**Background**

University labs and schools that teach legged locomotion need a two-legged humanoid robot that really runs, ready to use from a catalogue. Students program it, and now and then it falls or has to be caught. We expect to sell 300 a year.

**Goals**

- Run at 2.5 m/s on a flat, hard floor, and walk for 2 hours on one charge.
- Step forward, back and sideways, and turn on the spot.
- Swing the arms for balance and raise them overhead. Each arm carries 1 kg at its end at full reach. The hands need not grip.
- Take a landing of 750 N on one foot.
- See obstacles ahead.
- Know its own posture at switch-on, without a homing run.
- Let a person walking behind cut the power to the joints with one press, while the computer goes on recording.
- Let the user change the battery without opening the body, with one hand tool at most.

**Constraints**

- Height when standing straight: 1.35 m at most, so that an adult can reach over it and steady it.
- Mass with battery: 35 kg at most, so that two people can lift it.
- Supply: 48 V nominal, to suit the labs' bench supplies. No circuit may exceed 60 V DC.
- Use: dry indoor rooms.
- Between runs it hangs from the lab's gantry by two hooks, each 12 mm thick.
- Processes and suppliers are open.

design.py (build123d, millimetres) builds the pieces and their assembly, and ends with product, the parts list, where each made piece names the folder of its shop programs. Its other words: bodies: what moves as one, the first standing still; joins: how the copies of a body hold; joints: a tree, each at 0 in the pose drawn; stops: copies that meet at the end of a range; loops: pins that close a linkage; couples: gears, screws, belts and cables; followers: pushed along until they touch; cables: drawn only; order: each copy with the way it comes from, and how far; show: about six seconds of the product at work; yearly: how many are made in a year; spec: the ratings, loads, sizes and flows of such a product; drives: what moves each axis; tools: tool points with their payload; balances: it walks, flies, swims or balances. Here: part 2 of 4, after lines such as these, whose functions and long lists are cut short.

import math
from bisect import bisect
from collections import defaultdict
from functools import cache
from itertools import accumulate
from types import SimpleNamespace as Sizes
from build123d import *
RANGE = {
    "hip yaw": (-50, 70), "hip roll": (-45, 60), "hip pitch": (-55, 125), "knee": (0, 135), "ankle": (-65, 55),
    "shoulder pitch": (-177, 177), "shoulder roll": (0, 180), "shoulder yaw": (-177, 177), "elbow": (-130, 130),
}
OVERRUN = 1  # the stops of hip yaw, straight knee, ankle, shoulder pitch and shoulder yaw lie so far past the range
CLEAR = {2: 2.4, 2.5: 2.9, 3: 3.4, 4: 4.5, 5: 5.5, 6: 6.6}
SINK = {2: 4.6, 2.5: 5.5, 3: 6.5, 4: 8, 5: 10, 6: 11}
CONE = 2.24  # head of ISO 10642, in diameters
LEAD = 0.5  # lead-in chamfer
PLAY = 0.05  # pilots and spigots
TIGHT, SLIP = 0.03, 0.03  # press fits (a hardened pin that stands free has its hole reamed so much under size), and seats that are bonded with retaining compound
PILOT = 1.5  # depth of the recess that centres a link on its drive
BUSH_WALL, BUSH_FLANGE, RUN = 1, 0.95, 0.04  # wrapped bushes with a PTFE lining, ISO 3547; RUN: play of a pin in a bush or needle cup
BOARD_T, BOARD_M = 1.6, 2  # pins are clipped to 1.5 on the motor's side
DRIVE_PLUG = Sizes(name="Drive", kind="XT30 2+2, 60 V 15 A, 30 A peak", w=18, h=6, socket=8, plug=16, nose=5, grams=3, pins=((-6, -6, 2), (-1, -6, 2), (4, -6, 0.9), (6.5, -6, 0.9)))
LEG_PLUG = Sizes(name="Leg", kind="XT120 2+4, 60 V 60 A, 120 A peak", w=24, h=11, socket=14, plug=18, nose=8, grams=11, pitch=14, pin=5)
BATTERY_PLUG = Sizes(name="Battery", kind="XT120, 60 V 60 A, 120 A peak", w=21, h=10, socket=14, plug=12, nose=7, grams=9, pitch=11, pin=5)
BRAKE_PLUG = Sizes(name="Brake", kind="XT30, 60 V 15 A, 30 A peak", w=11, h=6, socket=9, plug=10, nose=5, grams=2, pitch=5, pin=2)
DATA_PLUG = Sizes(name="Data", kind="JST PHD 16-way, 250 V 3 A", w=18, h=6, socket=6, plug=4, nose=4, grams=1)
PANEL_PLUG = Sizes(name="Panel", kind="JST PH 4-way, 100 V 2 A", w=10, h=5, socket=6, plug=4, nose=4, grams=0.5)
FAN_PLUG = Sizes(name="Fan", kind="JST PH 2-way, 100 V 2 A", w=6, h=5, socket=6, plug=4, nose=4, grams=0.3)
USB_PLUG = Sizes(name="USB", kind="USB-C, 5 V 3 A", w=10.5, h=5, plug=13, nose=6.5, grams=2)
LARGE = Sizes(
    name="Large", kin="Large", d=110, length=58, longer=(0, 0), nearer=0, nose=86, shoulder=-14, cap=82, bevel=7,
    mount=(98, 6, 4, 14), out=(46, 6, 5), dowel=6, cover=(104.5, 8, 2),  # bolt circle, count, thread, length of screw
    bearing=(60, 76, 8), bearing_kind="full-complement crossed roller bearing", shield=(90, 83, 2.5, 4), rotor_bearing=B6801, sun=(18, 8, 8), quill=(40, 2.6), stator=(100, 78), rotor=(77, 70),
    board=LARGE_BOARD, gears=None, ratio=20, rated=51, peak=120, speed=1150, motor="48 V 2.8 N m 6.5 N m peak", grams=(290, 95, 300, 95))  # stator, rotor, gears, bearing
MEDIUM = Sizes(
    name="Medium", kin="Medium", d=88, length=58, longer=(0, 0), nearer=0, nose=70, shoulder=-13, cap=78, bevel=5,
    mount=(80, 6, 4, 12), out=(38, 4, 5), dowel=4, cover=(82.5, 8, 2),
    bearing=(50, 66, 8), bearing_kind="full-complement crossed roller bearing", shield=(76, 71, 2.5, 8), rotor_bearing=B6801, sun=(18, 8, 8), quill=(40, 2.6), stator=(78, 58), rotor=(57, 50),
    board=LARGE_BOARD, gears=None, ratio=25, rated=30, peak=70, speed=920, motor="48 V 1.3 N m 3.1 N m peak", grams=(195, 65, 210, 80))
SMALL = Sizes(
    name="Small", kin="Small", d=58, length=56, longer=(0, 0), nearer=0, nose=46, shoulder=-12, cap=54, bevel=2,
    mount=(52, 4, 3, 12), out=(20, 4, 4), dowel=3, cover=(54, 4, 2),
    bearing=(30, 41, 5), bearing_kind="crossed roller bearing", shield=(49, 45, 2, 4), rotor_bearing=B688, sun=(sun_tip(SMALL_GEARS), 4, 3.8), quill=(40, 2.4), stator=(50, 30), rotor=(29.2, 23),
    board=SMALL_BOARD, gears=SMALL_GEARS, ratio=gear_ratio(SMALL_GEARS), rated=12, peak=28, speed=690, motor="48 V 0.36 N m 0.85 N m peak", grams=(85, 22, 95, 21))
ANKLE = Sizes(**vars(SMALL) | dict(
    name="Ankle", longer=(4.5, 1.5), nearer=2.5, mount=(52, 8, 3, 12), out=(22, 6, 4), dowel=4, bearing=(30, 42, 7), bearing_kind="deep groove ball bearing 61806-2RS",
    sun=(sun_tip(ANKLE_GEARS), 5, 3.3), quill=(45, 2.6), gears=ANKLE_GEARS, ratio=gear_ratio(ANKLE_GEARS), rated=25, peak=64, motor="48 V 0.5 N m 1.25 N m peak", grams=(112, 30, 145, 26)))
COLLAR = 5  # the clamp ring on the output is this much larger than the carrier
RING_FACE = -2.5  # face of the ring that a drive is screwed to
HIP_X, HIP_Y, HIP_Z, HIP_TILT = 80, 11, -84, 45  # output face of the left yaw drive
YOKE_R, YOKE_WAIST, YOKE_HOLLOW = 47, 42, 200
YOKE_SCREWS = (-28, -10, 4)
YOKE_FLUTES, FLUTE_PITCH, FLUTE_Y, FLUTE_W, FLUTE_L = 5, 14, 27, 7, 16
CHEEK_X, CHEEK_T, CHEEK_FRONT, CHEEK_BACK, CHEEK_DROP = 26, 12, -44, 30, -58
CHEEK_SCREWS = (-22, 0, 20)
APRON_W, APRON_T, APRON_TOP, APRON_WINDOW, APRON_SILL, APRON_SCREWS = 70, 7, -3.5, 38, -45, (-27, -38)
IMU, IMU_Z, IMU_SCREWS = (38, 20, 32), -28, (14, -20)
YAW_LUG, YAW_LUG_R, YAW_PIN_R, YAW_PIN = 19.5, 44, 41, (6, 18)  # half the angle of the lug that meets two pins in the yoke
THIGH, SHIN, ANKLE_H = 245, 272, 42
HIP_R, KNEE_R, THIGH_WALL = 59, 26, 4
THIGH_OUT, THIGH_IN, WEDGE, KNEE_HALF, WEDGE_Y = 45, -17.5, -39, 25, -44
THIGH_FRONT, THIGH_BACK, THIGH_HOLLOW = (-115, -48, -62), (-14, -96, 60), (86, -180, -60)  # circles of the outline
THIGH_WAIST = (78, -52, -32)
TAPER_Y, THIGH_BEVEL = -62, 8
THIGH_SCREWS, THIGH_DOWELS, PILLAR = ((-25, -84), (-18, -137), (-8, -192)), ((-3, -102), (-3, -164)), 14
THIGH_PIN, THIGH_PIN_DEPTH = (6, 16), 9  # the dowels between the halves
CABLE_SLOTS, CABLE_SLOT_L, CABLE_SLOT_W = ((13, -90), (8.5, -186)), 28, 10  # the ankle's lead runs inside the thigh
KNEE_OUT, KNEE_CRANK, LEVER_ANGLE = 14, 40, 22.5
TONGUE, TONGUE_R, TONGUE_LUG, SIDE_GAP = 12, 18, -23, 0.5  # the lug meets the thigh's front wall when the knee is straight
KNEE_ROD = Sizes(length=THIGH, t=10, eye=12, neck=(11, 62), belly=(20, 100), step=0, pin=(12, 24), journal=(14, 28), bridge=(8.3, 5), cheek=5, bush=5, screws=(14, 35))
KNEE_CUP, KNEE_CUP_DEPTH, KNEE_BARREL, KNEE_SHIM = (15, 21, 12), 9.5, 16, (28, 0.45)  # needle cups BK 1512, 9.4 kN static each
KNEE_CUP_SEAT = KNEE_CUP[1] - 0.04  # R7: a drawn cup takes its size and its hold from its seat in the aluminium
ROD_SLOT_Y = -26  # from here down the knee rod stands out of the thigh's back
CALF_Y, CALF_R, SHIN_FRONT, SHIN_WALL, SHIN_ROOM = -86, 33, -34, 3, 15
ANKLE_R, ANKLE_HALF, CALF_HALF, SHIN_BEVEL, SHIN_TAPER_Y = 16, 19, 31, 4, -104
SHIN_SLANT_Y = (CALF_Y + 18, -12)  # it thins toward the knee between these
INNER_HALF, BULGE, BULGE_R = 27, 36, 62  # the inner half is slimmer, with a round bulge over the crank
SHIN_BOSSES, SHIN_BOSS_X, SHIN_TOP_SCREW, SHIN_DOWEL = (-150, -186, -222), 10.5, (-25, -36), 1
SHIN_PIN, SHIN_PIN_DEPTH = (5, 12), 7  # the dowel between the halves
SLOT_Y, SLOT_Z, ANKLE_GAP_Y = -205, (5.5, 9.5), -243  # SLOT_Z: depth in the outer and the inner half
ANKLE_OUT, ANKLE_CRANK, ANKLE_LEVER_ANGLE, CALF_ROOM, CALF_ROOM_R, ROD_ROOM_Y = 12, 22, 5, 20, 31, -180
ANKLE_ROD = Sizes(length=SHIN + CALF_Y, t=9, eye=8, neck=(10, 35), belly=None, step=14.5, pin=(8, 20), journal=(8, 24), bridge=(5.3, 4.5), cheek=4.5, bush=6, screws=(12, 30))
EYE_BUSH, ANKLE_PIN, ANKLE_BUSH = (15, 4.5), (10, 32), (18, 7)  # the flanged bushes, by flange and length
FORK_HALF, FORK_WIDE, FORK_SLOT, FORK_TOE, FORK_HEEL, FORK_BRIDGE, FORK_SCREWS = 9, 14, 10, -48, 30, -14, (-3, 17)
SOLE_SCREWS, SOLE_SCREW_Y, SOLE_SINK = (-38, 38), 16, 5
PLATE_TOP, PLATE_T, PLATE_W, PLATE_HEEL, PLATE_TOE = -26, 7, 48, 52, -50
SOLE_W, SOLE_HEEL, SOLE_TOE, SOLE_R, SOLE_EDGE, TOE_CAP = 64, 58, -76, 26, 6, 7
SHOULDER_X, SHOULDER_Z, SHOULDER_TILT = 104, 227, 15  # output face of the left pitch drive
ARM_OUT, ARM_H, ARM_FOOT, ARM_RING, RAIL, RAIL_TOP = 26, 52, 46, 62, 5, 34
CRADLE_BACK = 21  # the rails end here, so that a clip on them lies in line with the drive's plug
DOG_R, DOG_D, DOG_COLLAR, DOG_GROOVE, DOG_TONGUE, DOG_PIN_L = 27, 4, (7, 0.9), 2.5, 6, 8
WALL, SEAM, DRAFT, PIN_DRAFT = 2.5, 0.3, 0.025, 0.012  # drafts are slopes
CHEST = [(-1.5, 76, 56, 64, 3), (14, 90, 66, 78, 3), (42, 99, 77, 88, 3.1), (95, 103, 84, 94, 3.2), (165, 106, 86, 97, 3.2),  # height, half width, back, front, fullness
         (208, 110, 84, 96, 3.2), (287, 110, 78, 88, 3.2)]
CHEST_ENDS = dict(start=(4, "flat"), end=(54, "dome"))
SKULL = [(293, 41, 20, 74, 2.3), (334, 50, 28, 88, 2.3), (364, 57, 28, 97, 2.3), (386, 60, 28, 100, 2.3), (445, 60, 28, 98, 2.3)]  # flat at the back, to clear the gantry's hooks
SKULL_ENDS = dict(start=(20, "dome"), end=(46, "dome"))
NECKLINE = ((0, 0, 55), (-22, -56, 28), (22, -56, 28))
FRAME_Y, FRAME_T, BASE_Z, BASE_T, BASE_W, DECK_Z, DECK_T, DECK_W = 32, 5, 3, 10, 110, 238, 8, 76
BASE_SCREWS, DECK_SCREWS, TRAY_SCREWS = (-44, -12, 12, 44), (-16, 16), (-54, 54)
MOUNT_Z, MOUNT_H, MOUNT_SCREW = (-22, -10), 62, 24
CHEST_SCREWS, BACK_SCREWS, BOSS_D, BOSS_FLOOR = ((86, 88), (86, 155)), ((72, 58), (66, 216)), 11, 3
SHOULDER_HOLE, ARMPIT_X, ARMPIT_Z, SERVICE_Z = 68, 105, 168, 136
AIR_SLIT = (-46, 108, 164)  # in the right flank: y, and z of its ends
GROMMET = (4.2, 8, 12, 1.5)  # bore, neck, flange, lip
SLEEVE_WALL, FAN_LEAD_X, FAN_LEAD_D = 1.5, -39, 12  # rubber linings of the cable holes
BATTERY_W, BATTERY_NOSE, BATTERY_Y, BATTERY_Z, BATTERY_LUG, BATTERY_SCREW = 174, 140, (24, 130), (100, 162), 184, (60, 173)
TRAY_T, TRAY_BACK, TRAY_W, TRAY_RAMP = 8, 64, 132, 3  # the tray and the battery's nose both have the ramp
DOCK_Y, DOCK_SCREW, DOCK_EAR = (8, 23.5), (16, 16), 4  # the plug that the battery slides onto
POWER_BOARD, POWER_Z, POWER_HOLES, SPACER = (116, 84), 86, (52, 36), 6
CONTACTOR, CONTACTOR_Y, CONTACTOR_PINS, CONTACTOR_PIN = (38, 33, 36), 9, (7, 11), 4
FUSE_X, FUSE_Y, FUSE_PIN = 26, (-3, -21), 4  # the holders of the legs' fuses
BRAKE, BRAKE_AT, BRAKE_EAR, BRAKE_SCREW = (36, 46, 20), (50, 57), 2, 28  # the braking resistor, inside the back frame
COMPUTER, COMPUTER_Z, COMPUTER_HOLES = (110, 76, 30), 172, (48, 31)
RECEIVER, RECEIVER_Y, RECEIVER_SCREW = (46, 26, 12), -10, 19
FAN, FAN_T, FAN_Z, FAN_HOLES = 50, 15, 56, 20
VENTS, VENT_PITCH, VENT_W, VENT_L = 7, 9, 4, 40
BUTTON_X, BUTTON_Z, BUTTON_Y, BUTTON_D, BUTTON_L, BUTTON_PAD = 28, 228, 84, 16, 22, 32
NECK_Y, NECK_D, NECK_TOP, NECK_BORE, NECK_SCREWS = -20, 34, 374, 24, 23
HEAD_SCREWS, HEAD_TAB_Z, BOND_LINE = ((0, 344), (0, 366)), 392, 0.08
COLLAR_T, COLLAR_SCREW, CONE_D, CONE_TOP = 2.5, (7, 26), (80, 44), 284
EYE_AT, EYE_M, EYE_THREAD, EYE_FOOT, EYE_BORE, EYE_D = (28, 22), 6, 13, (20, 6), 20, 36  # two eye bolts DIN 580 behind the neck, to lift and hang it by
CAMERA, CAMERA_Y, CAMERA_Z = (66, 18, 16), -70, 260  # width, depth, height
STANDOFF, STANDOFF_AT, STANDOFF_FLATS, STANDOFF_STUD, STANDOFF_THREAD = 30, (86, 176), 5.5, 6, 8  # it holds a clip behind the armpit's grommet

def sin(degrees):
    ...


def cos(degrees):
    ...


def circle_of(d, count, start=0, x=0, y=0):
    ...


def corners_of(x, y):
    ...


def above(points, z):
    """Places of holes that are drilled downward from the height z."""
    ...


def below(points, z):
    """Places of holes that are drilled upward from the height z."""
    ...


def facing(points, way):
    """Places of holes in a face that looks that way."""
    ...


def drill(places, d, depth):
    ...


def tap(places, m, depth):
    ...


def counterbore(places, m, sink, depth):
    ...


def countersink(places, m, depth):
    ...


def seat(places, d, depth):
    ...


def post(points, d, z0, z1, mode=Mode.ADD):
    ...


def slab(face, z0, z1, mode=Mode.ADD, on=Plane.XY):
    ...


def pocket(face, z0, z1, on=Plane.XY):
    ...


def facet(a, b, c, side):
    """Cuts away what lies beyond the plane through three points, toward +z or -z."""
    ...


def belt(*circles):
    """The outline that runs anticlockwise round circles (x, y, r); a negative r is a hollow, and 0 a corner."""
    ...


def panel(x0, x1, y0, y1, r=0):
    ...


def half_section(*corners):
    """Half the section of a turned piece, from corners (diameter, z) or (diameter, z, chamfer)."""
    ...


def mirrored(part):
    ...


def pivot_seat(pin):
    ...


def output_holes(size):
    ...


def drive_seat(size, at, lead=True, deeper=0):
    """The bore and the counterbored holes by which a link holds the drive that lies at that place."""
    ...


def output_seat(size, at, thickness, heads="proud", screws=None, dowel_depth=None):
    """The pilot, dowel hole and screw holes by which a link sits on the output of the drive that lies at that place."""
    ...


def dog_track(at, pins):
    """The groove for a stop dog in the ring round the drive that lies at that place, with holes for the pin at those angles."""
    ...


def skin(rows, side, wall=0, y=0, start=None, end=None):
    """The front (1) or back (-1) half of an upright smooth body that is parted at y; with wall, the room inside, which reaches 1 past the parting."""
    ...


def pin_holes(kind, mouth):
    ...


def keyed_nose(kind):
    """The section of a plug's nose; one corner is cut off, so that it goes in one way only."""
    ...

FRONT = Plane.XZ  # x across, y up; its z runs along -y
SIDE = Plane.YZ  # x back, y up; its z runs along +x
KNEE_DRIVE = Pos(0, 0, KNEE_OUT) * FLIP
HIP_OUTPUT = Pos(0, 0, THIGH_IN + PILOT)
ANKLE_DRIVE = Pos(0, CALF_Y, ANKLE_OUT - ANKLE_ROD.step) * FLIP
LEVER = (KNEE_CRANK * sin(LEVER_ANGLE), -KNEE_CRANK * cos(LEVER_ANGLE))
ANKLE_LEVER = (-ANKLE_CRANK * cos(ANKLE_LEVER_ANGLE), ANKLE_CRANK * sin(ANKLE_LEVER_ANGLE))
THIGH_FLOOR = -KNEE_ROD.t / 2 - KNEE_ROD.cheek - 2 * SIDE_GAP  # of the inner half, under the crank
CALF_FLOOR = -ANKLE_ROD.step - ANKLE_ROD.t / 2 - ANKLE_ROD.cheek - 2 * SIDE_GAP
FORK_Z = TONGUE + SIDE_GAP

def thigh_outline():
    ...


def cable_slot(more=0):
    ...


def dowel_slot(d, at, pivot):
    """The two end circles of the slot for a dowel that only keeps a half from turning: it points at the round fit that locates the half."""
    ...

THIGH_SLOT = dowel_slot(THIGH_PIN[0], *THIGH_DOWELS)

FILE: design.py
def hollow_thigh(side, drum, limb, deep=0):
    """The rooms of a thigh half: for the crank, for the rod, and the fork of the knee with its bearing seat. Depths count from the parting."""
    less = lambda circle, wall=THIGH_WALL: (*circle[:2], circle[2] - wall)
    room = belt(less((0, 0, HIP_R)), less(THIGH_FRONT), (-14, 40 - THIGH, 11), (10, 40 - THIGH, 11), less(THIGH_HOLLOW), less(THIGH_BACK), less(THIGH_WAIST, 3))
    pocket(room, 0, side * drum)
    pocket(belt((-35, -70, 8), (-13.5, 40 - THIGH, 10), (9.5, 40 - THIGH, 10), less(THIGH_HOLLOW, 6), (24, -112, 10), (27, -72, 8), (0, 0, -HIP_R - 6)), 0, side * limb)
    if deep:
        pocket(belt((-34, -71.5, 8), (-28, -114, 8), (20, -114, 8), (24, -74, 8), (0, 0, -HIP_R - 7)), 0, side * deep)
    pocket(belt((-40, TONGUE_R - THIGH, 0), (-40, -THIGH - 40, 0), (70, -THIGH - 40, 0), (70, -96, 0), (24, -102, 6), (10, 36 - THIGH, 0), (-14, 36 - THIGH, 0), (-14, TONGUE_R - THIGH, 0)), 0, side * FORK_Z)
    pocket(panel(20, 70, -110, ROD_SLOT_Y), 0, side * (KNEE_ROD.t / 2 + 1))
    post(THIGH_SCREWS + THIGH_DOWELS, PILLAR, 0, side * limb)
    if deep:
        post([THIGH_SCREWS[0], THIGH_DOWELS[0]], PILLAR, 0, side * deep)
    face = above if side < 0 else below
    seat(face([(0, -THIGH)], side * FORK_Z), KNEE_CUP_SEAT, KNEE_HALF)


@cache
def make_left_outer_thigh():
    knee, top = (0, -THIGH, KNEE_HALF), THIGH_OUT
    with BuildPart() as half:
        slab(thigh_outline(), 0, top)
        facet((0, TAPER_Y, top), (10, TAPER_Y, top), knee, 1)
        facet((-53, TAPER_Y + 2, top), (-KNEE_R, -THIGH, KNEE_HALF - THIGH_BEVEL), (THIGH_BEVEL - KNEE_R, -THIGH, KNEE_HALF), 1)
        facet((47, TAPER_Y + 14, top), (KNEE_R, -THIGH, KNEE_HALF - THIGH_BEVEL), (KNEE_R - THIGH_BEVEL, -THIGH, KNEE_HALF), 1)
        hollow_thigh(1, KNEE_OUT - RING_FACE, 24, 34)
        seat(above([(0, 0)], top), LARGE.d + 1, top - KNEE_OUT + LARGE.shoulder)
        drive_seat(LARGE, KNEE_DRIVE)
        for x, y in CABLE_SLOTS:
            pocket(Pos(x, y) * cable_slot(), 0, top)
        drill(below(THIGH_DOWELS, 0), THIGH_PIN[0], THIGH_PIN_DEPTH)
        tap(below(THIGH_SCREWS, 0), 5, 12)
        clip_taps("thigh rim", "upper thigh", "lower thigh", sides=[1])
    return half.part


@cache
def make_left_inner_thigh():
    with BuildPart() as half:
        slab(thigh_outline(), WEDGE, THIGH_IN)
        post([(0, 0)], 2 * HIP_R + 3, WEDGE, THIGH_IN, Mode.SUBTRACT)
        pocket(panel(-70, 70, WEDGE_Y, 70), WEDGE, THIGH_IN)
        facet((0, TAPER_Y, WEDGE), (10, TAPER_Y, WEDGE), (0, -THIGH, -KNEE_HALF), -1)
        facet((-53, TAPER_Y, THIGH_IN - 3), (-KNEE_R, -THIGH, THIGH_IN - 2), (-34, TAPER_Y, WEDGE), -1)
        facet((47, TAPER_Y, THIGH_IN - 6), (KNEE_R, -THIGH, 4 - KNEE_HALF), (22, TAPER_Y, WEDGE), -1)
        slab(thigh_outline(), THIGH_IN, 0)
        hollow_thigh(-1, -THIGH_FLOOR, 19)
        output_seat(LARGE, HIP_OUTPUT, THIGH_FLOOR - THIGH_IN - PILOT, "flush")
        seat(above([(0, 0)], THIGH_FLOOR), KNEE_ROD.journal[0] + 2 * BUSH_WALL, KNEE_ROD.bush)
        drill(above(THIGH_DOWELS[1:], 0), THIGH_PIN[0], THIGH_PIN_DEPTH)
        pocket(belt(*THIGH_SLOT), 0, -THIGH_PIN_DEPTH)
        counterbore(below(THIGH_SCREWS, WEDGE), 5, -WEDGE - 10, -WEDGE)
    return half.part


def make_right_outer_thigh():
    return mirrored(make_left_outer_thigh())


def make_right_inner_thigh():
    return mirrored(make_left_inner_thigh())


SHIN_SCREWS = [SHIN_TOP_SCREW, *((SHIN_BOSS_X, y) for k, y in enumerate(SHIN_BOSSES) if k != SHIN_DOWEL)]
SHIN_DOWELS = [(SHIN_BOSS_X, SHIN_BOSSES[SHIN_DOWEL])]
SHIN_SLOT = dowel_slot(SHIN_PIN[0], *SHIN_DOWELS, (0, 0))  # the knee pin locates the inner half
SHIN_KINK, SHIN_HOLLOW = (-1, -195, 30), (76, -150, -59)  # circles of the outline


def shin_outline():
    return belt((SHIN_FRONT + 3, -12, 3), (SHIN_FRONT + 30, CALF_Y, 30), SHIN_KINK, (0, -SHIN, ANKLE_R), SHIN_HOLLOW, (0, CALF_Y, CALF_R))


def calf_bulge():
    with BuildPart(mode=Mode.PRIVATE) as bulge:
        with Locations((0, CALF_Y, BULGE_R - BULGE)):
            Sphere(BULGE_R, rotation=(90, 0, 0))
        slab(shin_outline(), -BULGE - 1, -SHIN_ROOM, Mode.INTERSECT)
    return bulge.part

def shin_half(side):
    """A shin half, thick at the calf, with the tongue and lever of the knee, the rooms for both rods and the fork of the ankle."""
    face, z, thick = (above if side < 0 else below), lambda depth: side * depth, CALF_HALF if side > 0 else INNER_HALF
    cheek, back = FORK_HALF + 2 * SIDE_GAP, SHIN_BOSS_X - 2
    slab(shin_outline(), 0, z(thick))
    facet((0, SHIN_TAPER_Y, z(thick)), (10, SHIN_TAPER_Y, z(thick)), (0, -SHIN, z(ANKLE_HALF)), side)
    facet((0, SHIN_SLANT_Y[0], z(thick)), (10, SHIN_SLANT_Y[0], z(thick)), (0, SHIN_SLANT_Y[1], z(KNEE_HALF - 1)), side)
    facet((CALF_R, CALF_Y, z(thick - 2 * SHIN_BEVEL)), (CALF_R, CALF_Y + 10, z(thick - 2 * SHIN_BEVEL)), (CALF_R - 18, CALF_Y, z(thick)), side)
    facet((SHIN_FRONT, CALF_Y, z(KNEE_HALF - 1)), (-31, SLOT_Y, z(KNEE_HALF - SHIN_BEVEL - 1)), (SHIN_FRONT + 14, CALF_Y, z(CALF_HALF)), side)
    if side < 0:
        add(calf_bulge())
    lug = (*tuple((Rot(0, 0, OVERRUN) * Pos(TONGUE_LUG, TONGUE_R - 3)).position)[:2], 3)
    slab(belt((0, 0, TONGUE_R), lug, (SHIN_FRONT + 3, -12, 3), (0, CALF_Y, CALF_R - 0.5), (31, -57, -7), (*LEVER, 12.5)), 0, z(TONGUE))
    bosses = [c for y in SHIN_BOSSES[::-1] for c in ((back, y - 11, 4.5), (SHIN_BOSS_X, y, -5.5), (back, y + 11, 4.5))][1:]
    top = [(0, CALF_Y, CALF_ROOM_R)] if side < 0 else [(-24, CALF_Y - 40, 5)]
    pocket(belt(*top, (*SHIN_KINK[:2], SHIN_KINK[2] - SHIN_WALL), (-14, ANKLE_GAP_Y + 9, 6), (-2, ANKLE_GAP_Y + 9, 6), *bosses), 0, z(SHIN_ROOM))
    if side < 0:
        pocket(belt((0, CALF_Y, CALF_ROOM_R), (-23, ROD_ROOM_Y, 5), (-9, ROD_ROOM_Y, 5), (SHIN_BOSS_X, SHIN_BOSSES[0], -7)), 0, z(CALF_ROOM))
        post([(0, CALF_Y)], 2 * CALF_ROOM_R - 1, 0, CALF_FLOOR, Mode.SUBTRACT)
        seat(above([(0, CALF_Y)], CALF_FLOOR), ANKLE_ROD.journal[0] + 2 * BUSH_WALL, ANKLE_ROD.bush + 0.5)
    pocket(panel(-40, 40, -SHIN - 30, ANKLE_GAP_Y), 0, z(cheek))
    rod_front = -ANKLE_CRANK - ANKLE_ROD.neck[0] / 2 - 0.6
    pocket(belt((-40, ANKLE_GAP_Y - 1, 0), (-4, ANKLE_GAP_Y - 1, 0), (-4, SHIN_KINK[1], 0), (rod_front, SHIN_KINK[1], 0), (rod_front, SLOT_Y, 0), (-40, SLOT_Y, 0)), 0, z(SLOT_Z[side < 0]))
    hub = KNEE_BARREL / 2 + 0.9
    pocket(belt((hub, 30, 0), (hub, -6, 0), (*LEVER, KNEE_ROD.eye + 1.5), (50, -84, 0), (50, 30, 0)), 0, z(KNEE_ROD.t / 2 + SIDE_GAP))
    drill(face([(0, 0)], 0), KNEE_BARREL + (side < 0) * PLAY, TONGUE)
    drill(face([LEVER], 0), pivot_seat(KNEE_ROD.pin[0]) if side > 0 else KNEE_ROD.pin[0], TONGUE - 1.5)
    seat(face([(0, -SHIN)], z(cheek)), ANKLE_PIN[0] + 2 * BUSH_WALL, ANKLE_BUSH[1] - 0.5)
    drill(face([(0, -SHIN)], z(cheek)), 7, ANKLE_HALF)


@cache
def make_left_outer_shin():
    with BuildPart() as half:
        shin_half(1)
        drill(above([(0, CALF_Y)], CALF_HALF), ANKLE.d + 1, CALF_HALF - ANKLE_DRIVE.position.Z + ANKLE.shoulder)
        drive_seat(ANKLE, ANKLE_DRIVE)
        drill(below(SHIN_DOWELS, 0), SHIN_PIN[0], SHIN_PIN_DEPTH)
        tap(below(SHIN_SCREWS, 0), 4, 10)
        clip_taps("shin", sides=[1])
    return half.part


@cache
def make_left_inner_shin():
    with BuildPart() as half:
        shin_half(-1)
        pocket(belt(*SHIN_SLOT), 0, -SHIN_PIN_DEPTH)
        counterbore(below(SHIN_SCREWS, -INNER_HALF), 4, INNER_HALF - 16.5, INNER_HALF)
    return half.part


def make_right_outer_shin():
    return mirrored(make_left_outer_shin())


def make_right_inner_shin():
    return mirrored(make_left_inner_shin())


KNEE_LINKAGE = Sizes(name="Knee", drive=LARGE, rod=KNEE_ROD, throw=KNEE_CRANK, web=KNEE_OUT - KNEE_ROD.t / 2 - SIDE_GAP)
ANKLE_LINKAGE = Sizes(name="Ankle", drive=ANKLE, rod=ANKLE_ROD, throw=ANKLE_CRANK, web=ANKLE_OUT - ANKLE_ROD.t / 2 - SIDE_GAP)


def tie_holes(size):
    """The two output screws that pass through both cheeks of a crank."""
    return [(x, y) for x, y in output_holes(size) if y > 1]


def web_holes(size):
    return [(x, y) for x, y in output_holes(size) if y <= 1]


def crank_levels(linkage):
    """Heights over the drive's output: the face for the second cheek, and the inner ends of crank pin and journal."""
    rod = linkage.rod
    face = linkage.web + rod.t + 2 * SIDE_GAP
    return face, face + rod.cheek - 0.5 - rod.pin[1], face + rod.cheek + SIDE_GAP + rod.bush - 0.3 - rod.journal[1]


def crank(linkage):
    """The first cheek, with a bridge for the second that the rod passes at both ends of its stroke."""
    size, rod = linkage.drive, linkage.rod
    face, pin, journal = crank_levels(linkage)
    with BuildPart() as arm:
        slab(belt((0, 0, (size.bearing[0] + COLLAR) / 2 + 2), (0, -linkage.throw, rod.eye)), -PILOT, linkage.web)
        slab(belt((0, 0, rod.bridge[0]), *((x, y, rod.bridge[1]) for x, y in tie_holes(size))), linkage.web, face)
        output_seat(size, Pos(), linkage.web, "sunk", web_holes(size), dowel_depth=4.5)
        drill(above(tie_holes(size), face), CLEAR[size.out[2]], face)
        drill(above([(0, -linkage.throw)], linkage.web), pivot_seat(rod.pin[0]), linkage.web - pin)
        drill(above([(0, 0)], face), pivot_seat(rod.journal[0]), face - journal)
    return arm.part


def make_knee_crank():
    return crank(KNEE_LINKAGE)


def make_ankle_crank():
    return crank(ANKLE_LINKAGE)


def pin_cap(linkage):
    """The crank's second cheek, located by crank pin and journal."""
    size, rod = linkage.drive, linkage.rod
    m = size.out[2]
    with BuildPart() as cap:
        slab(belt((0, -linkage.throw, rod.eye), *((x, y, CONE * m / 2 + 1.5) for x, y in tie_holes(size))), 0, rod.cheek)
        drill(above([(0, -linkage.throw)], rod.cheek), rod.pin[0], rod.cheek)
        drill(above([(0, 0)], rod.cheek), rod.journal[0], rod.cheek)
        countersink(above(tie_holes(size), rod.cheek), m, rod.cheek)
    return cap.part


def make_knee_pin_cap():
    return pin_cap(KNEE_LINKAGE)


def make_ankle_pin_cap():
    return pin_cap(ANKLE_LINKAGE)


def link_rod(rod):
    """Eyes at y = 0 and -length. The shank is narrow where it passes the pivots; a stepped rod's eyes are spot-faced for the flanges of their bushes."""
    blend, half, (neck, straight) = 20, rod.t / 2, rod.neck
    flank = [(neck / 2 + blend, 2.2 * rod.eye, -blend), *([(neck / 2, straight, 0), (rod.belly[0] / 2, rod.belly[1], 0)] if rod.belly else [])]
    flank += [(x, rod.length - y, r) for x, y, r in flank[::-1]]
    with BuildPart() as link:
        slab(belt((0, 0, rod.eye), *((-x, -y, r) for x, y, r in flank), (0, -rod.length, rod.eye), *((x, -y, r) for x, y, r in flank[::-1])), -half - rod.step, half)
        if rod.step:
            high, low, top, end = -straight, straight - rod.length, rod.eye + 1, -rod.length - rod.eye - 1
            pocket(belt((top, half - rod.step, 0), (top, half, 0), (low, half, 0), (high, half - rod.step, 0)), -20, 20, SIDE)
            pocket(belt((high, -half - rod.step, 0), (low, -half, 0), (end, -half, 0), (end, -half - rod.step, 0)), -20, 20, SIDE)
            for y, z in ((0, -rod.step), (-rod.length, 0)):
                drill(above([(0, y)], z + half) + below([(0, y)], z - half), 2 * rod.eye + 4, SIDE_GAP)
        seat([Pos(0, y, z + half - SIDE_GAP * bool(rod.step)) for y, z in ((0, -rod.step), (-rod.length, 0))], rod.pin[0] + 2 * BUSH_WALL, rod.t)
    return link.part


def make_knee_rod():
    return link_rod(KNEE_ROD)


def make_ankle_rod():
    return link_rod(ANKLE_ROD)


KNEE_BARREL_Z, KNEE_PIN_Z = FORK_Z - 0.1, FORK_Z + KNEE_CUP_DEPTH - 0.5


def make_knee_pin(stock=0):
    """Pressed into the outer shin half; the needles run on its hardened and ground ends. stock: left on for grinding."""
    journal, barrel, half, end = KNEE_CUP[0] + 2 * stock, KNEE_BARREL + TIGHT + 2 * stock, KNEE_BARREL_Z, KNEE_PIN_Z
    with BuildPart() as pin:
        revolve(half_section((0, -end), (journal, -end, LEAD), (journal, -half), (barrel, -half, 0.2), (barrel, half, 0.2), (journal, half), (journal, end, LEAD), (0, end)), Axis.Z)
    return pin.part


TOP = Plane((0, 0, 0), x_dir=(1, 0, 0), z_dir=(0, 1, 0))  # a foot seen from above


def make_foot_fork():
    """Its flanks are cut away where the shin's cheeks swing; what stays of them is the ankle's stop, both ways."""
    with BuildPart() as fork:
        slab(belt((0, 0, 12), (*ANKLE_LEVER, ANKLE_ROD.eye), (FORK_TOE + 3, PLATE_TOP + 4, 3), (FORK_TOE, PLATE_TOP, 0), (FORK_HEEL, PLATE_TOP, 0), (FORK_HEEL - 4, FORK_BRIDGE + 5, 4)), -FORK_WIDE, FORK_WIDE)
        for s in (1, -1):
            post([(0, 0)], 2 * ANKLE_R + 2, s * FORK_HALF, s * FORK_WIDE, Mode.SUBTRACT)
            for end in (RANGE["ankle"][0] - OVERRUN, RANGE["ankle"][1] + OVERRUN):
                pocket(Rot(0, 0, end) * Pos(0, SHIN) * shin_outline(), s * FORK_HALF, s * FORK_WIDE)
        pocket(panel(FORK_TOE - 10, FORK_HEEL + 10, -FORK_SLOT / 2, FORK_SLOT / 2), FORK_BRIDGE + 2, 20, TOP)
        pocket(belt((FORK_TOE - 10, 0, FORK_SLOT / 2), (FORK_SCREWS[0] - 11, 0, FORK_SLOT / 2)), PLATE_TOP, 0, TOP)
        drill(above([(0, 0)], FORK_HALF), pivot_seat(ANKLE_PIN[0]), 2 * FORK_HALF)
        drill(above([ANKLE_LEVER], FORK_HALF), pivot_seat(ANKLE_ROD.pin[0]), 2 * FORK_HALF)
        tap(facing([(x, PLATE_TOP, 0) for x in FORK_SCREWS], (0, -1, 0)), 5, 9)
    return fork.part


SOLE_HOLES = [(x, s * SOLE_SCREW_Y) for x in SOLE_SCREWS for s in (1, -1)]


def foot_plan(gap=0):
    half = PLATE_W / 2 + gap
    return belt((PLATE_TOE - gap + 3, 3 - half, 3), (PLATE_HEEL + gap - 16, 16 - half, 16), (PLATE_HEEL + gap - 16, half - 16, 16), (PLATE_TOE - gap + 3, half - 3, 3))


def make_foot_plate():
    """z = 0 is its top."""
    with BuildPart() as plate:
        slab(foot_plan(), -PLATE_T, 0)
        countersink(below([(x, 0) for x in FORK_SCREWS], -PLATE_T), 5, PLATE_T)
        drill(above(SOLE_HOLES, 0), 3, PLATE_T)
    return plate.part


SOLE_PARTING = -PLATE_T


def make_sole():
    """A shoe round the foot plate, with a raised toe cap; z = 0 is the top of the plate."""
    ground = -ANKLE_H - PLATE_TOP
    with BuildPart() as sole:
        slab(panel(SOLE_TOE, SOLE_HEEL, -SOLE_W / 2, SOLE_W / 2, SOLE_R), ground, TOE_CAP)
        fillet(sole.edges().group_by(Axis.Z)[0], SOLE_EDGE)
        fillet(sole.edges().group_by(Axis.Z)[-1], SOLE_EDGE - 1)
        pocket(panel(PLATE_TOE - 0.1, SOLE_HEEL + 1, -SOLE_W, SOLE_W), 0, TOE_CAP)
        pocket(foot_plan(0.1), -PLATE_T, 0)
        counterbore(below(SOLE_HOLES, ground), 3, SOLE_SINK, -ground)
    return sole.part


# ================================================================ pelvis
YOKE_AT = Pos(0, HIP_Y, HIP_Z) * Rot(-90 - HIP_TILT, 0, 0)
YOKE_HOLES = [(s * CHEEK_X, y) for s in (1, -1) for y in YOKE_SCREWS]


def yaw_stops(s):
    """The two pins that end a hip's yaw, from the middle of its drive."""
    beside = YAW_LUG + OVERRUN + math.degrees(math.asin(YAW_PIN[0] / 2 / YAW_PIN_R))
    return [circle_of(2 * YAW_PIN_R, 1, 270 - s * (end + math.copysign(beside, end)))[0] for end in RANGE["hip yaw"]]


def make_yoke():
    """The slanted plate that holds both hip yaw drives."""
    with BuildPart() as yoke:
        slab(belt((HIP_X, 0, YOKE_R), (0, YOKE_WAIST + YOKE_HOLLOW, -YOKE_HOLLOW), (-HIP_X, 0, YOKE_R), (0, -YOKE_WAIST - YOKE_HOLLOW, -YOKE_HOLLOW)), MEDIUM.shoulder, RING_FACE)
        for s in (1, -1):
            drive_seat(MEDIUM, Pos(s * HIP_X, 0, 0))
            drill([Pos(s * HIP_X, 0) * p for p in above(yaw_stops(s), RING_FACE)], YAW_PIN[0] - TIGHT, RING_FACE - MEDIUM.shoulder)
        counterbore(above(YOKE_HOLES, RING_FACE), 5, 5.5, RING_FACE - MEDIUM.shoulder)
        with BuildSketch(Plane.XY.offset(MEDIUM.shoulder)):
            with Locations((0, FLUTE_Y)), GridLocations(FLUTE_PITCH, 1, YOKE_FLUTES, 1):
                SlotOverall(FLUTE_L, FLUTE_W, rotation=90)
        extrude(amount=4, mode=Mode.SUBTRACT)
        clip_taps("yoke")
    return yoke.part


def on_yoke(y):
    return (*tuple((YOKE_AT * Pos(0, y, MEDIUM.shoulder)).position)[1:], 0)


CHEEK_REAR = (on_yoke(YOKE_SCREWS[0] - 10), (CHEEK_BACK, BASE_Z, 0))  # the ends of its rear edge


def make_pelvis_cheek():
    """x back, y up; it stands between the base plate and the yoke."""
    with BuildPart() as cheek:
        slab(belt(CHEEK_REAR[1], (CHEEK_FRONT, BASE_Z, 0), (CHEEK_FRONT, CHEEK_DROP, 0), (CHEEK_FRONT + 16, CHEEK_DROP - 14, -14), on_yoke(YOKE_SCREWS[-1] + 10), CHEEK_REAR[0]), -CHEEK_T / 2, CHEEK_T / 2)
        tap(facing([(y, BASE_Z, 0) for y in CHEEK_SCREWS], (0, 1, 0)), 5, 12)
        tap(facing([on_yoke(y) for y in YOKE_SCREWS], (cos(HIP_TILT), -sin(HIP_TILT), 0)), 5, 10.5)
        tap(facing([(CHEEK_FRONT, z, 0) for z in APRON_SCREWS], (-1, 0, 0)), 4, 11)
        clip_taps("cheek", sides=[1])
    return cheek.part


IMU_HOLES = [(s * IMU_SCREWS[0], IMU_SCREWS[1]) for s in (1, -1)]
APRON_HOLES = [(s * CHEEK_X, z) for s in (1, -1) for z in APRON_SCREWS]


def make_apron():
    """The front of the pelvis: x across, y up, z forward from the cheeks."""
    with BuildPart() as apron:
        slab(panel(-APRON_W / 2, APRON_W / 2, CHEEK_DROP - 2, APRON_TOP), 0, APRON_T)
        for s in (1, -1):
            facet((s * APRON_W / 2, 0, APRON_T - 3), (s * APRON_W / 2, 10, APRON_T - 3), (s * (APRON_W / 2 - 3), 0, APRON_T), 1)
        pocket(panel(-APRON_WINDOW / 2, APRON_WINDOW / 2, CHEEK_DROP - 20, APRON_SILL, 3.5), 0, APRON_T)
        counterbore(above(APRON_HOLES, APRON_T), 4, 4, APRON_T)
        tap(below(IMU_HOLES, 0), 3, 4)
    return apron.part


def make_inertial_sensor():
    with BuildPart() as sensor:
        slab(panel(-IMU[0] / 2, IMU[0] / 2, IMU_Z - IMU[2] / 2, IMU_Z + IMU[2] / 2, 2), -IMU[1], 0)
        counterbore(below(IMU_HOLES, -IMU[1]), 3, IMU[1] - 5, IMU[1])
    return sensor.part


# ================================================================ trunk frame
def shoulder_at(s):
    """The output of a shoulder pitch drive, with y forward."""
    out = Vector(s * cos(SHOULDER_TILT), 0, sin(SHOULDER_TILT))
    return Plane((s * SHOULDER_X, 0, SHOULDER_Z), Vector(0, -1, 0).cross(out), out).location


def both(points):
    return [(s * x, y) for x, y in points for s in (1, -1)]


def edge_taps(xs, z):
    for s in (1, -1):
        tap(facing([(x, s * FRAME_Y, z) for x in xs], (0, s, 0)), 4, 9)


MOUNT_HOLES = [(x, sum(MOUNT_Z) / 2) for x in (MOUNT_SCREW, -MOUNT_SCREW)]
FRAME_HOLES = [*((x, BASE_Z + BASE_T / 2) for x in BASE_SCREWS), *((x, DECK_Z + DECK_T / 2) for x in DECK_SCREWS),
               *both([((p := (shoulder_at(1) * Pos(x, 0, z)).position).X, p.Z) for x, z in MOUNT_HOLES])]
TRAY_HOLES = [(x, BATTERY_Z[0] - TRAY_T / 2) for x in TRAY_SCREWS]
POWER_POSTS = [(x, POWER_Z + z) for x, z in corners_of(*POWER_HOLES)]
COMPUTER_POSTS = [(x, COMPUTER_Z + z) for x, z in corners_of(*COMPUTER_HOLES)]
FAN_POSTS = [(x, FAN_Z + z) for x, z in corners_of(FAN_HOLES, FAN_HOLES)]
BRAKE_POSTS = [(BRAKE_AT[0], BRAKE_AT[1] + s * BRAKE_SCREW) for s in (1, -1)]
NECK_HOLES = circle_of(NECK_SCREWS, 4, 45)
BASE_HOLES = [(s * CHEEK_X, y) for s in (1, -1) for y in CHEEK_SCREWS]
HARNESS_HOLE, HARNESS_R = (-16, 16, -16, 23), 7  # the leg cables leave the trunk between the cheeks


def make_base_plate():
    with BuildPart() as base:
        slab(panel(-BASE_W / 2, BASE_W / 2, -FRAME_Y, FRAME_Y, 3), 0, BASE_T)
        pocket(panel(*HARNESS_HOLE, HARNESS_R), 0, BASE_T)
        counterbore(above(BASE_HOLES, BASE_T), 5, 5, BASE_T)
        edge_taps(BASE_SCREWS, BASE_T / 2)
    return base.part


def make_neck_deck():
    with BuildPart() as deck:
        slab(panel(-DECK_W / 2, DECK_W / 2, -FRAME_Y, FRAME_Y, 2), 0, DECK_T)
        drill(above([(x, NECK_Y + y) for x, y in NECK_HOLES], DECK_T), CLEAR[4], DECK_T)
        drill(above(both([COLLAR_SCREW]), DECK_T), 3, DECK_T)
        drill(above(both([EYE_AT]), DECK_T), EYE_M, DECK_T)
        edge_taps(DECK_SCREWS, DECK_T / 2)
    return deck.part


def make_battery_tray():
    with BuildPart() as tray:
        slab(panel(-TRAY_W / 2, TRAY_W / 2, -FRAME_Y, TRAY_BACK, 6), 0, TRAY_T)
        facet((0, TRAY_BACK, TRAY_T - TRAY_RAMP), (10, TRAY_BACK, TRAY_T - TRAY_RAMP), (0, TRAY_BACK - 3 * TRAY_RAMP, TRAY_T), 1)
        for s in (1, -1):
            pocket(panel(*sorted((s * 30, s * 50)), -20, TRAY_BACK - 14, 7), 0, TRAY_T)
        pocket(panel(-20, 20, 28, TRAY_BACK - 14, 7), 0, TRAY_T)
        drill(above(both([(RECEIVER_SCREW, RECEIVER_Y), DOCK_SCREW]), TRAY_T), 3, TRAY_T)
        tap(facing([(x, -FRAME_Y, TRAY_T / 2) for x in TRAY_SCREWS], (0, -1, 0)), 4, 9)
    return tray.part


def make_shoulder_mount():
    with BuildPart() as mount:
        slab(panel(-MOUNT_H / 2, MOUNT_H / 2, -FRAME_Y, FRAME_Y, 2), *MOUNT_Z)
        post([(0, 0)], ARM_RING - 1, MOUNT_Z[1], RING_FACE)
        drill(below([(0, 0)], MOUNT_Z[0]), SMALL.d + 0.6, SMALL.shoulder - MOUNT_Z[0])
        drive_seat(SMALL, Pos(), deeper=DOG_GROOVE)
        dog_track(Pos(), (270,))
        edge_taps([x for x, _ in MOUNT_HOLES], MOUNT_HOLES[0][1])
    return mount.part


def frame_plate():
    """x across, y up, z from its inner face outward."""
    right = [(48, BASE_Z + 8, 8), (74, 52, 14), (86, 88, 8), (92, 194, 10), (80, DECK_Z + DECK_T + 1, 7), (52, DECK_Z + DECK_T + 12, -12), (DECK_W / 2, DECK_Z + DECK_T, 0)]
    slab(belt(*right, *((-x, y, r) for x, y, r in right[::-1])), 0, FRAME_T)
    drill(above(FRAME_HOLES, FRAME_T), CLEAR[4], FRAME_T)


def make_front_frame():
    with BuildPart() as frame:
        frame_plate()
        drill(above(TRAY_HOLES, FRAME_T), CLEAR[4], FRAME_T)
        drill(above(POWER_POSTS + COMPUTER_POSTS + both([*CHEST_SCREWS, STANDOFF_AT]), FRAME_T), 3, FRAME_T)
        for window in ((-40, 40, 14.5, 84), (-38, 38, 106, 200), (-56, 56, 212, 232), (60, 78, 108, 196), (-78, -60, 108, 196)):
            pocket(panel(*window, 7), 0, FRAME_T)
    return frame.part


def make_back_frame():
    half = BATTERY_NOSE / 2 + 1
    with BuildPart() as frame:
        frame_plate()
        pocket(panel(-half, half, BATTERY_Z[0] - TRAY_T, BATTERY_Z[1] + 1, 5), 0, FRAME_T)
        pocket(panel(-52, 52, 188, 232, 7), 0, FRAME_T)
        drill(above([(0, FAN_Z)], FRAME_T), FAN - 4, FRAME_T)
        drill(above([(FAN_LEAD_X, FAN_Z)], FRAME_T), FAN_LEAD_D, FRAME_T)
        drill(above(FAN_POSTS + BRAKE_POSTS + both(BACK_SCREWS), FRAME_T), 3, FRAME_T)
        drill(above(both([BATTERY_SCREW]), FRAME_T), 4, FRAME_T)
    return frame.part


def make_neck_post():
    foot = DECK_Z + DECK_T
    top = NECK_TOP - foot
    with BuildPart() as neck:
        revolve(half_section((0, 0), (NECK_D, 0, LEAD), (NECK_D, top, 1), (NECK_BORE, top), (NECK_BORE, 22), (0, 22 - 0.3 * NECK_BORE)), Axis.Z)
        tap(below(NECK_HOLES, 0), 4, 10)
        drill(facing([(x, NECK_D / 2, z - foot) for x, z in HEAD_SCREWS], (0, 1, 0)), 3, NECK_D / 2)
    return neck.part


# ================================================================ shells
@cache
def chest_skin(side, wall=0):
    return skin(CHEST, side, wall, **CHEST_ENDS)


@cache
def skull_skin(side, wall=0):
    return skin(SKULL, side, wall, NECK_Y, **SKULL_ENDS)


def fore_aft(points, y, side):
    """Places on a face that looks forward (1) or back (-1), from points (x, z)."""
    return facing([(x, y, z) for x, z in points], (0, -side, 0))


def tapers(places, d, length, slope=PIN_DRAFT, within=None):
    """Cones that stand on the places and widen from d; within: the solid that they end in."""
    with BuildPart(mode=Mode.PRIVATE) as cones:
        with Locations(*places):
            Cone(d / 2, d / 2 + slope * length, length, align=(Align.CENTER, Align.CENTER, Align.MIN))
        if within:
            add(within, mode=Mode.INTERSECT)
    return cones.part


def screw_bosses(places, within, floor=BOSS_FLOOR):
    """Hollow bosses from the places to the shell's wall, for M3 screws that go in from outside."""
    add(tapers(places, BOSS_D, 70, within=within))
    add(tapers([p * Pos(0, 0, floor) for p in places], SINK[3], 70), mode=Mode.SUBTRACT)
    drill([p * Pos(0, 0, floor) for p in places], CLEAR[3], floor)


def shell_screws(side):
    return fore_aft(both(CHEST_SCREWS if side > 0 else BACK_SCREWS), -side * (FRAME_Y + FRAME_T), side)


OUTLETS = facing([(ARMPIT_X, 0, ARMPIT_Z)], (1, 0, 0)) + facing([(-ARMPIT_X, 0, ARMPIT_Z), (1 - ARMPIT_X, 0, SERVICE_Z)], (-1, 0, 0))


def seam_openings():
    """What is cut from both shells along their seam: neckline, waist, shoulders, and the outlets of three leads."""
    half = CHEEK_X + CHEEK_T / 2 + 1
    with BuildPart(mode=Mode.PRIVATE) as openings:
        slab(belt(*NECKLINE), DECK_Z, 330)
        slab(belt((2 - half, CHEEK_FRONT + 1, 2), (half - 2, CHEEK_FRONT + 1, 2), (half + 1, 0, 0), (half - 2, CHEEK_BACK - 1, 2), (2 - half, CHEEK_BACK - 1, 2), (-half - 1, 0, 0)), -40, 6)
        for places, d in (([shoulder_at(s) for s in (1, -1)], SHOULDER_HOLE), (OUTLETS, GROMMET[1])):
            with Locations(*(p * Pos(0, 0, -20) for p in places)):
                Cylinder(d / 2, 80, align=(Align.CENTER, Align.CENTER, Align.MIN))
    return openings.part


def trunk_shell(side):
    add(chest_skin(side, WALL), mode=Mode.SUBTRACT)
    screw_bosses(shell_screws(side), chest_skin(side, WALL / 2))
    pocket(panel(-150, 150, -SEAM / 2 - (side < 0) * 2, SEAM / 2 + (side > 0) * 2), -5, 300)
    add(seam_openings(), mode=Mode.SUBTRACT)


def air_slit():
    y, z0, z1 = AIR_SLIT
    with BuildPart(mode=Mode.PRIVATE) as slit:
        slab(belt((y, z0, 1), (y, z1, 1)), -120, -95, on=SIDE)
    return slit.part

def make_chest_shell():
    with BuildPart() as shell:
        add(chest_skin(1))
        trunk_shell(1)
        add(air_slit(), mode=Mode.SUBTRACT)
    return shell.part


BUTTONS = both([(BUTTON_X, BUTTON_Z)])


def make_back_shell():
    with BuildPart() as shell:
        add(chest_skin(-1))
        add(tapers(fore_aft(BUTTONS, BUTTON_Y, 1), BUTTON_PAD, 20, 4 * DRAFT))  # flat pads for the buttons
        trunk_shell(-1)
        add(tapers(fore_aft(BUTTONS, BUTTON_Y - WALL, 1), BUTTON_PAD - 2 * WALL, 20, 4 * DRAFT), mode=Mode.SUBTRACT)
        drill(fore_aft(BUTTONS, BUTTON_Y, -1), BUTTON_D + 0.5, 4)
        extrude(FRONT.offset(-100) * panel(-BATTERY_W / 2 - 1, BATTERY_W / 2 + 1, BATTERY_Z[0] - 1, BATTERY_LUG + 1, 7), amount=60, dir=(0, -1, 0), taper=-1, mode=Mode.SUBTRACT)
        with BuildSketch(FRONT.offset(-100)):
            with Locations((0, FAN_Z)), GridLocations(VENT_PITCH, 1, VENTS, 1):
                SlotOverall(VENT_L, VENT_W, rotation=90)
        extrude(amount=40, mode=Mode.SUBTRACT)
    return shell.part


COLLAR_HOLES, COLLAR_Z = both([COLLAR_SCREW]), DECK_Z + DECK_T


def collar_room():
    """The hollow under the collar's cone and brow; the camera goes in from below."""
    w, _, h = CAMERA
    with BuildPart(mode=Mode.PRIVATE) as room:
        with Locations((0, NECK_Y, COLLAR_Z)):
            Cone(CONE_D[0] / 2 - 1.5, CONE_D[1] / 2 - 1.5, CONE_TOP - COLLAR_Z - WALL, align=(Align.CENTER, Align.CENTER, Align.MIN))
        extrude(Pos(0, 0, COLLAR_Z) * panel(-w / 2 - 0.8, w / 2 + 0.8, CAMERA_Y - 3, NECK_Y - 10 - WALL, 1), amount=CAMERA_Z + h / 2 - COLLAR_Z, taper=1.5)
    return room.part


def make_collar():
    """The well round the neck, with a cone for the post and a brow for the camera."""
    w, _, h = CAMERA
    with BuildPart() as collar:
        slab(belt(*((x, y, r - 0.5) for x, y, r in NECKLINE)), COLLAR_Z, COLLAR_Z + COLLAR_T)
        with Locations((0, NECK_Y, COLLAR_Z + COLLAR_T)):
            Cone(CONE_D[0] / 2, CONE_D[1] / 2, CONE_TOP - COLLAR_Z - COLLAR_T, align=(Align.CENTER, Align.CENTER, Align.MIN))
        extrude(Pos(0, 0, COLLAR_Z + COLLAR_T) * panel(-w / 2 - 3.3, w / 2 + 3.3, CAMERA_Y - 1, NECK_Y - 10, 1), amount=CAMERA_Z + h / 2 - COLLAR_Z, taper=1.5)
        add(collar_room(), mode=Mode.SUBTRACT)
        drill(above([(0, NECK_Y)], CONE_TOP), NECK_D + 1, WALL)
        drill(above(COLLAR_HOLES, COLLAR_Z + COLLAR_T), CLEAR[3], COLLAR_T)
        drill(above(both([EYE_AT]), COLLAR_Z + COLLAR_T), EYE_FOOT[0] + 0.6, COLLAR_T)
    return collar.part


HEAD_SEAT = NECK_Y + NECK_D / 2 + BOSS_FLOOR


def neck_opening():
    with BuildPart(mode=Mode.PRIVATE) as opening:
        post([(0, NECK_Y)], NECK_D + 1, 250, 335)
    return opening.part


def make_face_shell():
    with BuildPart() as shell:
        add(skull_skin(1))
        add([skull_skin(1, WALL), neck_opening()], mode=Mode.SUBTRACT)
    return shell.part


def make_skull_shell():
    inside, rim = skull_skin(-1, WALL / 2), SKULL[3][1] - WALL
    with BuildPart() as shell:
        add(skull_skin(-1))
        add([skull_skin(-1, WALL), neck_opening()], mode=Mode.SUBTRACT)
        screw_bosses(fore_aft(HEAD_SCREWS, HEAD_SEAT - BOSS_FLOOR - 2, -1), inside, BOSS_FLOOR + 2)
        post([(0, NECK_Y)], NECK_D, HEAD_SCREWS[0][1] - BOSS_D, NECK_TOP + 5, Mode.SUBTRACT)
        for s in (1, -1):  # two ribs whose tips locate the face
            with BuildPart(mode=Mode.PRIVATE) as rib:
                extrude(FRONT.offset(-NECK_Y) * panel(*sorted((s * (rim - 4), s * (rim + 4))), HEAD_TAB_Z, HEAD_TAB_Z + 1.5), amount=40, dir=(0, 1, 0), taper=-0.6)
                add(inside, mode=Mode.INTERSECT)
            add(rib.part)
            slab(panel(*sorted((s * (rim - 4), s * (rim - 0.8))), HEAD_TAB_Z, HEAD_TAB_Z + 1.5), -NECK_Y, 2.5 - NECK_Y, on=FRONT)
    return shell.part


# ================================================================ electrics of the trunk
def upright(kind, x, y):
    """A socket that stands on the underside of the power board."""
    return Pos(x, y, -kind.socket) * Rot(-90, 0, 0) * Pos(0, 0, -kind.h / 2)


def on_edge(x, y, turn):
    return Pos(x, y, BOARD_T) * Rot(0, 0, turn)


PACK_SOCKET = (0, 34)
POWER_SOCKETS = {
    "left leg": (LEG_PLUG, upright(LEG_PLUG, 23, -34)), "right leg": (LEG_PLUG, upright(LEG_PLUG, -23, -34)),
    "left arm": (DRIVE_PLUG, on_edge(POWER_BOARD[0] / 2 - 1, 12, -90)), "right arm": (DRIVE_PLUG, on_edge(1 - POWER_BOARD[0] / 2, 12, 90)),
    "battery": (BATTERY_PLUG, upright(BATTERY_PLUG, *PACK_SOCKET)), "computer": (DATA_PLUG, upright(DATA_PLUG, -26, 36)),
    "brake": (BRAKE_PLUG, upright(BRAKE_PLUG, 0, -14)), "fan": (FAN_PLUG, upright(FAN_PLUG, 32, 30)), "panel": (PANEL_PLUG, upright(PANEL_PLUG, 29, 37)),
}
COMPUTER_PORTS = {
    "power": (DATA_PLUG, upright(DATA_PLUG, -23, -16) * Pos(0, -DATA_PLUG.socket, 0)),
    **{name: (USB_PLUG, Pos(x, y, 0) * Rot(-90, 0, 0) * Pos(0, 0, -USB_PLUG.h / 2)) for name, x, y in (("inertial sensor", 24, -10), ("receiver", 4, -22), ("service", -24, 0))},
    "camera": (USB_PLUG, Pos(0, COMPUTER[1] / 2, 14)),
}


def middle_of(name):
    kind, mouth = POWER_SOCKETS[name]
    return tuple((mouth * Pos(0, 0, kind.h / 2)).position)[:2]


def poles_of(name):
    """The holes for the two power pins of a socket that stands on the power board."""
    x, y = middle_of(name)
    return [(x + s * POWER_SOCKETS[name][0].pitch / 2, y) for s in (1, -1)]


CONTACTOR_HOLES = [(x, CONTACTOR_Y + y) for x, y in corners_of(*CONTACTOR_PINS)]
FUSE_HOLES = both([(FUSE_X, y) for y in FUSE_Y])


def make_power_board():
    with BuildPart() as board:
        slab(panel(-POWER_BOARD[0] / 2, POWER_BOARD[0] / 2, -POWER_BOARD[1] / 2, POWER_BOARD[1] / 2), 0, BOARD_T)
        drill(above(corners_of(*POWER_HOLES), BOARD_T), 3.2, BOARD_T)
        drill(above(CONTACTOR_HOLES, BOARD_T), CONTACTOR_PIN, BOARD_T)
        drill(above(FUSE_HOLES, BOARD_T), FUSE_PIN, BOARD_T)
        for name, (kind, mouth) in POWER_SOCKETS.items():
            if kind is DRIVE_PLUG:
                pin_holes(kind, mouth)
            elif kind in (LEG_PLUG, BATTERY_PLUG, BRAKE_PLUG):
                drill(above(poles_of(name), BOARD_T), kind.pin, BOARD_T)
    return board.part


def make_contactor():
    w, h, t = CONTACTOR
    with BuildPart() as contactor:
        slab(panel(-w / 2, w / 2, -h / 2, h / 2, 1.5), 0, t)
    return contactor.part


def make_brake_resistor():
    w, h, t = BRAKE
    with BuildPart() as resistor:
        slab(panel(-w / 2, w / 2, -h / 2, h / 2, 1), 0, t)
        slab(panel(-w / 4, w / 4, -BRAKE_SCREW - 4, BRAKE_SCREW + 4, 3), 0, BRAKE_EAR)
        drill(above([(0, s * BRAKE_SCREW) for s in (1, -1)], BRAKE_EAR), CLEAR[3], BRAKE_EAR)
    return resistor.part


DOCK_Z = POWER_Z + PACK_SOCKET[1]
DOCK_NOSE = Pos(0, DOCK_Z - BATTERY_PLUG.h / 2) * keyed_nose(BATTERY_PLUG)


def make_battery_dock():
    half, ear = BATTERY_PLUG.w / 2 + 1, DOCK_SCREW[0] + 4
    with BuildPart() as dock:
        slab(panel(-ear, ear, *DOCK_Y, 2), BATTERY_Z[0], BATTERY_Z[0] + DOCK_EAR)
        slab(panel(-half, half, *DOCK_Y), BATTERY_Z[0], DOCK_Z + BATTERY_PLUG.h / 2 + 1)
        slab(DOCK_NOSE, -DOCK_Y[1], -DOCK_Y[1] - BATTERY_PLUG.nose, on=FRONT)
        drill(above(both([DOCK_SCREW]), BATTERY_Z[0] + DOCK_EAR), CLEAR[3], DOCK_EAR)
    return dock.part


def make_battery():
    half, frame = BATTERY_W / 2, FRAME_Y + FRAME_T
    with BuildPart() as pack:
        slab(panel(-half, half, BATTERY_Z[0], BATTERY_LUG, 6), -BATTERY_Y[1], -frame, on=FRONT)
        fillet(pack.faces().sort_by(Axis.Y)[-1].edges(), 4)
        slab(panel(-BATTERY_NOSE / 2, BATTERY_NOSE / 2, *BATTERY_Z, 6), -frame, -BATTERY_Y[0], on=FRONT)
        chamfer(pack.faces().sort_by(Axis.Y)[0].edges(), TRAY_RAMP)
        pocket(DOCK_NOSE, -BATTERY_Y[0], -BATTERY_Y[0] - BATTERY_PLUG.nose, FRONT)  # its socket, with a funnel
        funnel = Pos(0, DOCK_Z) * panel(-BATTERY_PLUG.w / 2 - 1, BATTERY_PLUG.w / 2 + 1, -BATTERY_PLUG.h / 2 - 1, BATTERY_PLUG.h / 2 + 1)
        extrude(FRONT.offset(-BATTERY_Y[0]) * funnel, amount=1.9, dir=(0, 1, 0), taper=45, mode=Mode.SUBTRACT)
        counterbore(fore_aft(both([BATTERY_SCREW]), BATTERY_Y[1], -1), 4, BATTERY_Y[1] - frame - 7, BATTERY_Y[1] - frame)
    return pack.part


def make_computer():
    w, h, t = COMPUTER
    with BuildPart() as computer:
        slab(panel(-w / 2, w / 2, -h / 2, h / 2, 4), 0, t)
        with BuildSketch(Plane.XY.offset(t - 8)):
            with GridLocations(8, 1, 10, 1):
                Rectangle(5, h)
        extrude(amount=8, mode=Mode.SUBTRACT)
        counterbore(above(corners_of(*COMPUTER_HOLES), t), 3, t - 5, t)
        for kind, mouth in COMPUTER_PORTS.values():
            pocket(keyed_nose(kind), 0, kind.nose, Plane(mouth * Plane.XZ.location))
    return computer.part


def make_receiver():
    with BuildPart() as receiver:
        slab(panel(-RECEIVER[0] / 2, RECEIVER[0] / 2, -RECEIVER[1] / 2, RECEIVER[1] / 2, 3), 0, RECEIVER[2])
        counterbore(above(both([(RECEIVER_SCREW, 0)]), RECEIVER[2]), 3, RECEIVER[2] - 4, RECEIVER[2])
    return receiver.part


def make_fan():
    with BuildPart() as fan:
        slab(panel(-FAN / 2, FAN / 2, -FAN / 2, FAN / 2, 4), 0, FAN_T)
        post([(0, 0)], FAN - 3, 0, FAN_T, Mode.SUBTRACT)
        post([(0, 0)], FAN / 2, 1, FAN_T)
        with Locations((0, 0, FAN_T - 1)):
            for turn in (45, 135):
                Box(FAN, 3, 2, rotation=(0, 0, turn))
        drill(above(corners_of(FAN_HOLES, FAN_HOLES), FAN_T), CLEAR[3], FAN_T)
    return fan.part


def make_camera():
    w, d, h = CAMERA
    with BuildPart() as camera:
        slab(panel(-w / 2, w / 2, -h / 2, h / 2, 2), -d, 0)
        drill(above([(-24, 0), (8, 0), (24, 0)], 0), 7, 0.5)
    return camera.part


def panel_button(head, height):
    """For a 16 mm panel hole; z = 0 is the panel's face."""
    with BuildPart() as button:
        revolve(half_section((0, -BUTTON_L), (BUTTON_D - 2, -BUTTON_L), (BUTTON_D - 2, -12), (BUTTON_D, -12), (BUTTON_D, 0), (BUTTON_D + 3, 0), (BUTTON_D + 3, 2), (12, 2), (12, height - 5), (head, height - 5), (head, height, 1.5), (0, height)), Axis.Z)
    return button.part


def make_panel_nut():
    with BuildPart() as nut:
        with BuildSketch():
            RegularPolygon(9.5, 6, major_radius=False)
            Circle(BUTTON_D / 2, mode=Mode.SUBTRACT)
        extrude(amount=3)
    return nut.part


def make_service_plug():
    with BuildPart() as plug:
        slab(panel(-6, 6, -4, 4, 2), 0, 13)
        slab(panel(-5.5, 5.5, -3, 3, 0.5), 13, 22)
    return plug.part


def make_grommet():
    bore, neck, flange, lip = GROMMET
    half = WALL / 2 + 0.5
    with BuildPart() as grommet:
        revolve(half_section((bore, -half - lip), (flange, -half - lip, 0.6), (flange, -half), (neck, -half), (neck, half), (flange, half), (flange, half + lip, 0.6), (bore, half + lip)), Axis.Z)
    return grommet.part


def lining(outline, depth):
    """A flanged rubber sleeve for a hole; outline gives the hole's shape, grown by so much."""
    with BuildPart() as sleeve:
        slab(outline(0.1), -depth, 0)
        slab(outline(SLEEVE_WALL), 0, SLEEVE_WALL)
        pocket(outline(-SLEEVE_WALL), -depth, SLEEVE_WALL)
    return sleeve.part


def make_harness_sleeve():
    x0, x1, y0, y1 = HARNESS_HOLE
    return lining(lambda more: panel(x0 - more, x1 + more, y0 - more, y1 + more, HARNESS_R + more), BASE_T)


def make_thigh_sleeve():
    return lining(cable_slot, 4)


def make_fan_lead_sleeve():
    return lining(lambda more: Face(Wire.make_circle(FAN_LEAD_D / 2 + more)), FRAME_T)


# ================================================================ clips of the limbs' leads
def on_rim(d, angle, z):
    """The place of a radial hole; its x runs along -z."""
    return Rot(0, 0, angle) * Pos(d / 2, 0, z) * Rot(0, 90, 0)


def on_flank(r, hollow, z, along):
    """The place of a hole in the straight flank from a round end to a hollow (x, y, -r), so far along it; anticlockwise counts up."""
    x, y, radius = hollow
    angle = math.atan2(y, x) - math.copysign(math.acos((r - radius) / math.hypot(x, y)), along)
    return on_rim(2 * r, math.degrees(angle), z) * Pos(0, along)


def on_slant(x, y, a, b):
    """The place of a hole square to the face that runs through a and b, both (y, z)."""
    slope = (b[1] - a[1]) / (b[0] - a[0])
    return Pos(x, y, a[1] + slope * (y - a[0])) * Rot(math.degrees(math.atan(slope)), 0, 0)


def on_side(a, b):
    """The place of a hole in the middle of a plate's edge that runs anticlockwise from a to b; its x runs back to a."""
    back = Vector(a) - Vector(b)
    return Plane(Vector(b) + back / 2, back, Vector(0, 0, 1).cross(back)).location


RING_MIDDLE, LARGE_DRUM_Z, DRUM_Z, SMALL_DRUM_SPREAD = (RING_FACE + MEDIUM.shoulder) / 2, -27, -19.5, 60  # the drums are tapped where their walls are thick
THIGH_TAPER, SHIN_TOP = ((TAPER_Y, THIGH_OUT), (-THIGH, KNEE_HALF)), tuple(zip(SHIN_SLANT_Y, (CALF_HALF, KNEE_HALF - 1)))
RAIL_END = Pos((RAIL - ARM_FOOT) / 2, -CRADLE_BACK, 10) * Rot(90, 0, 0)
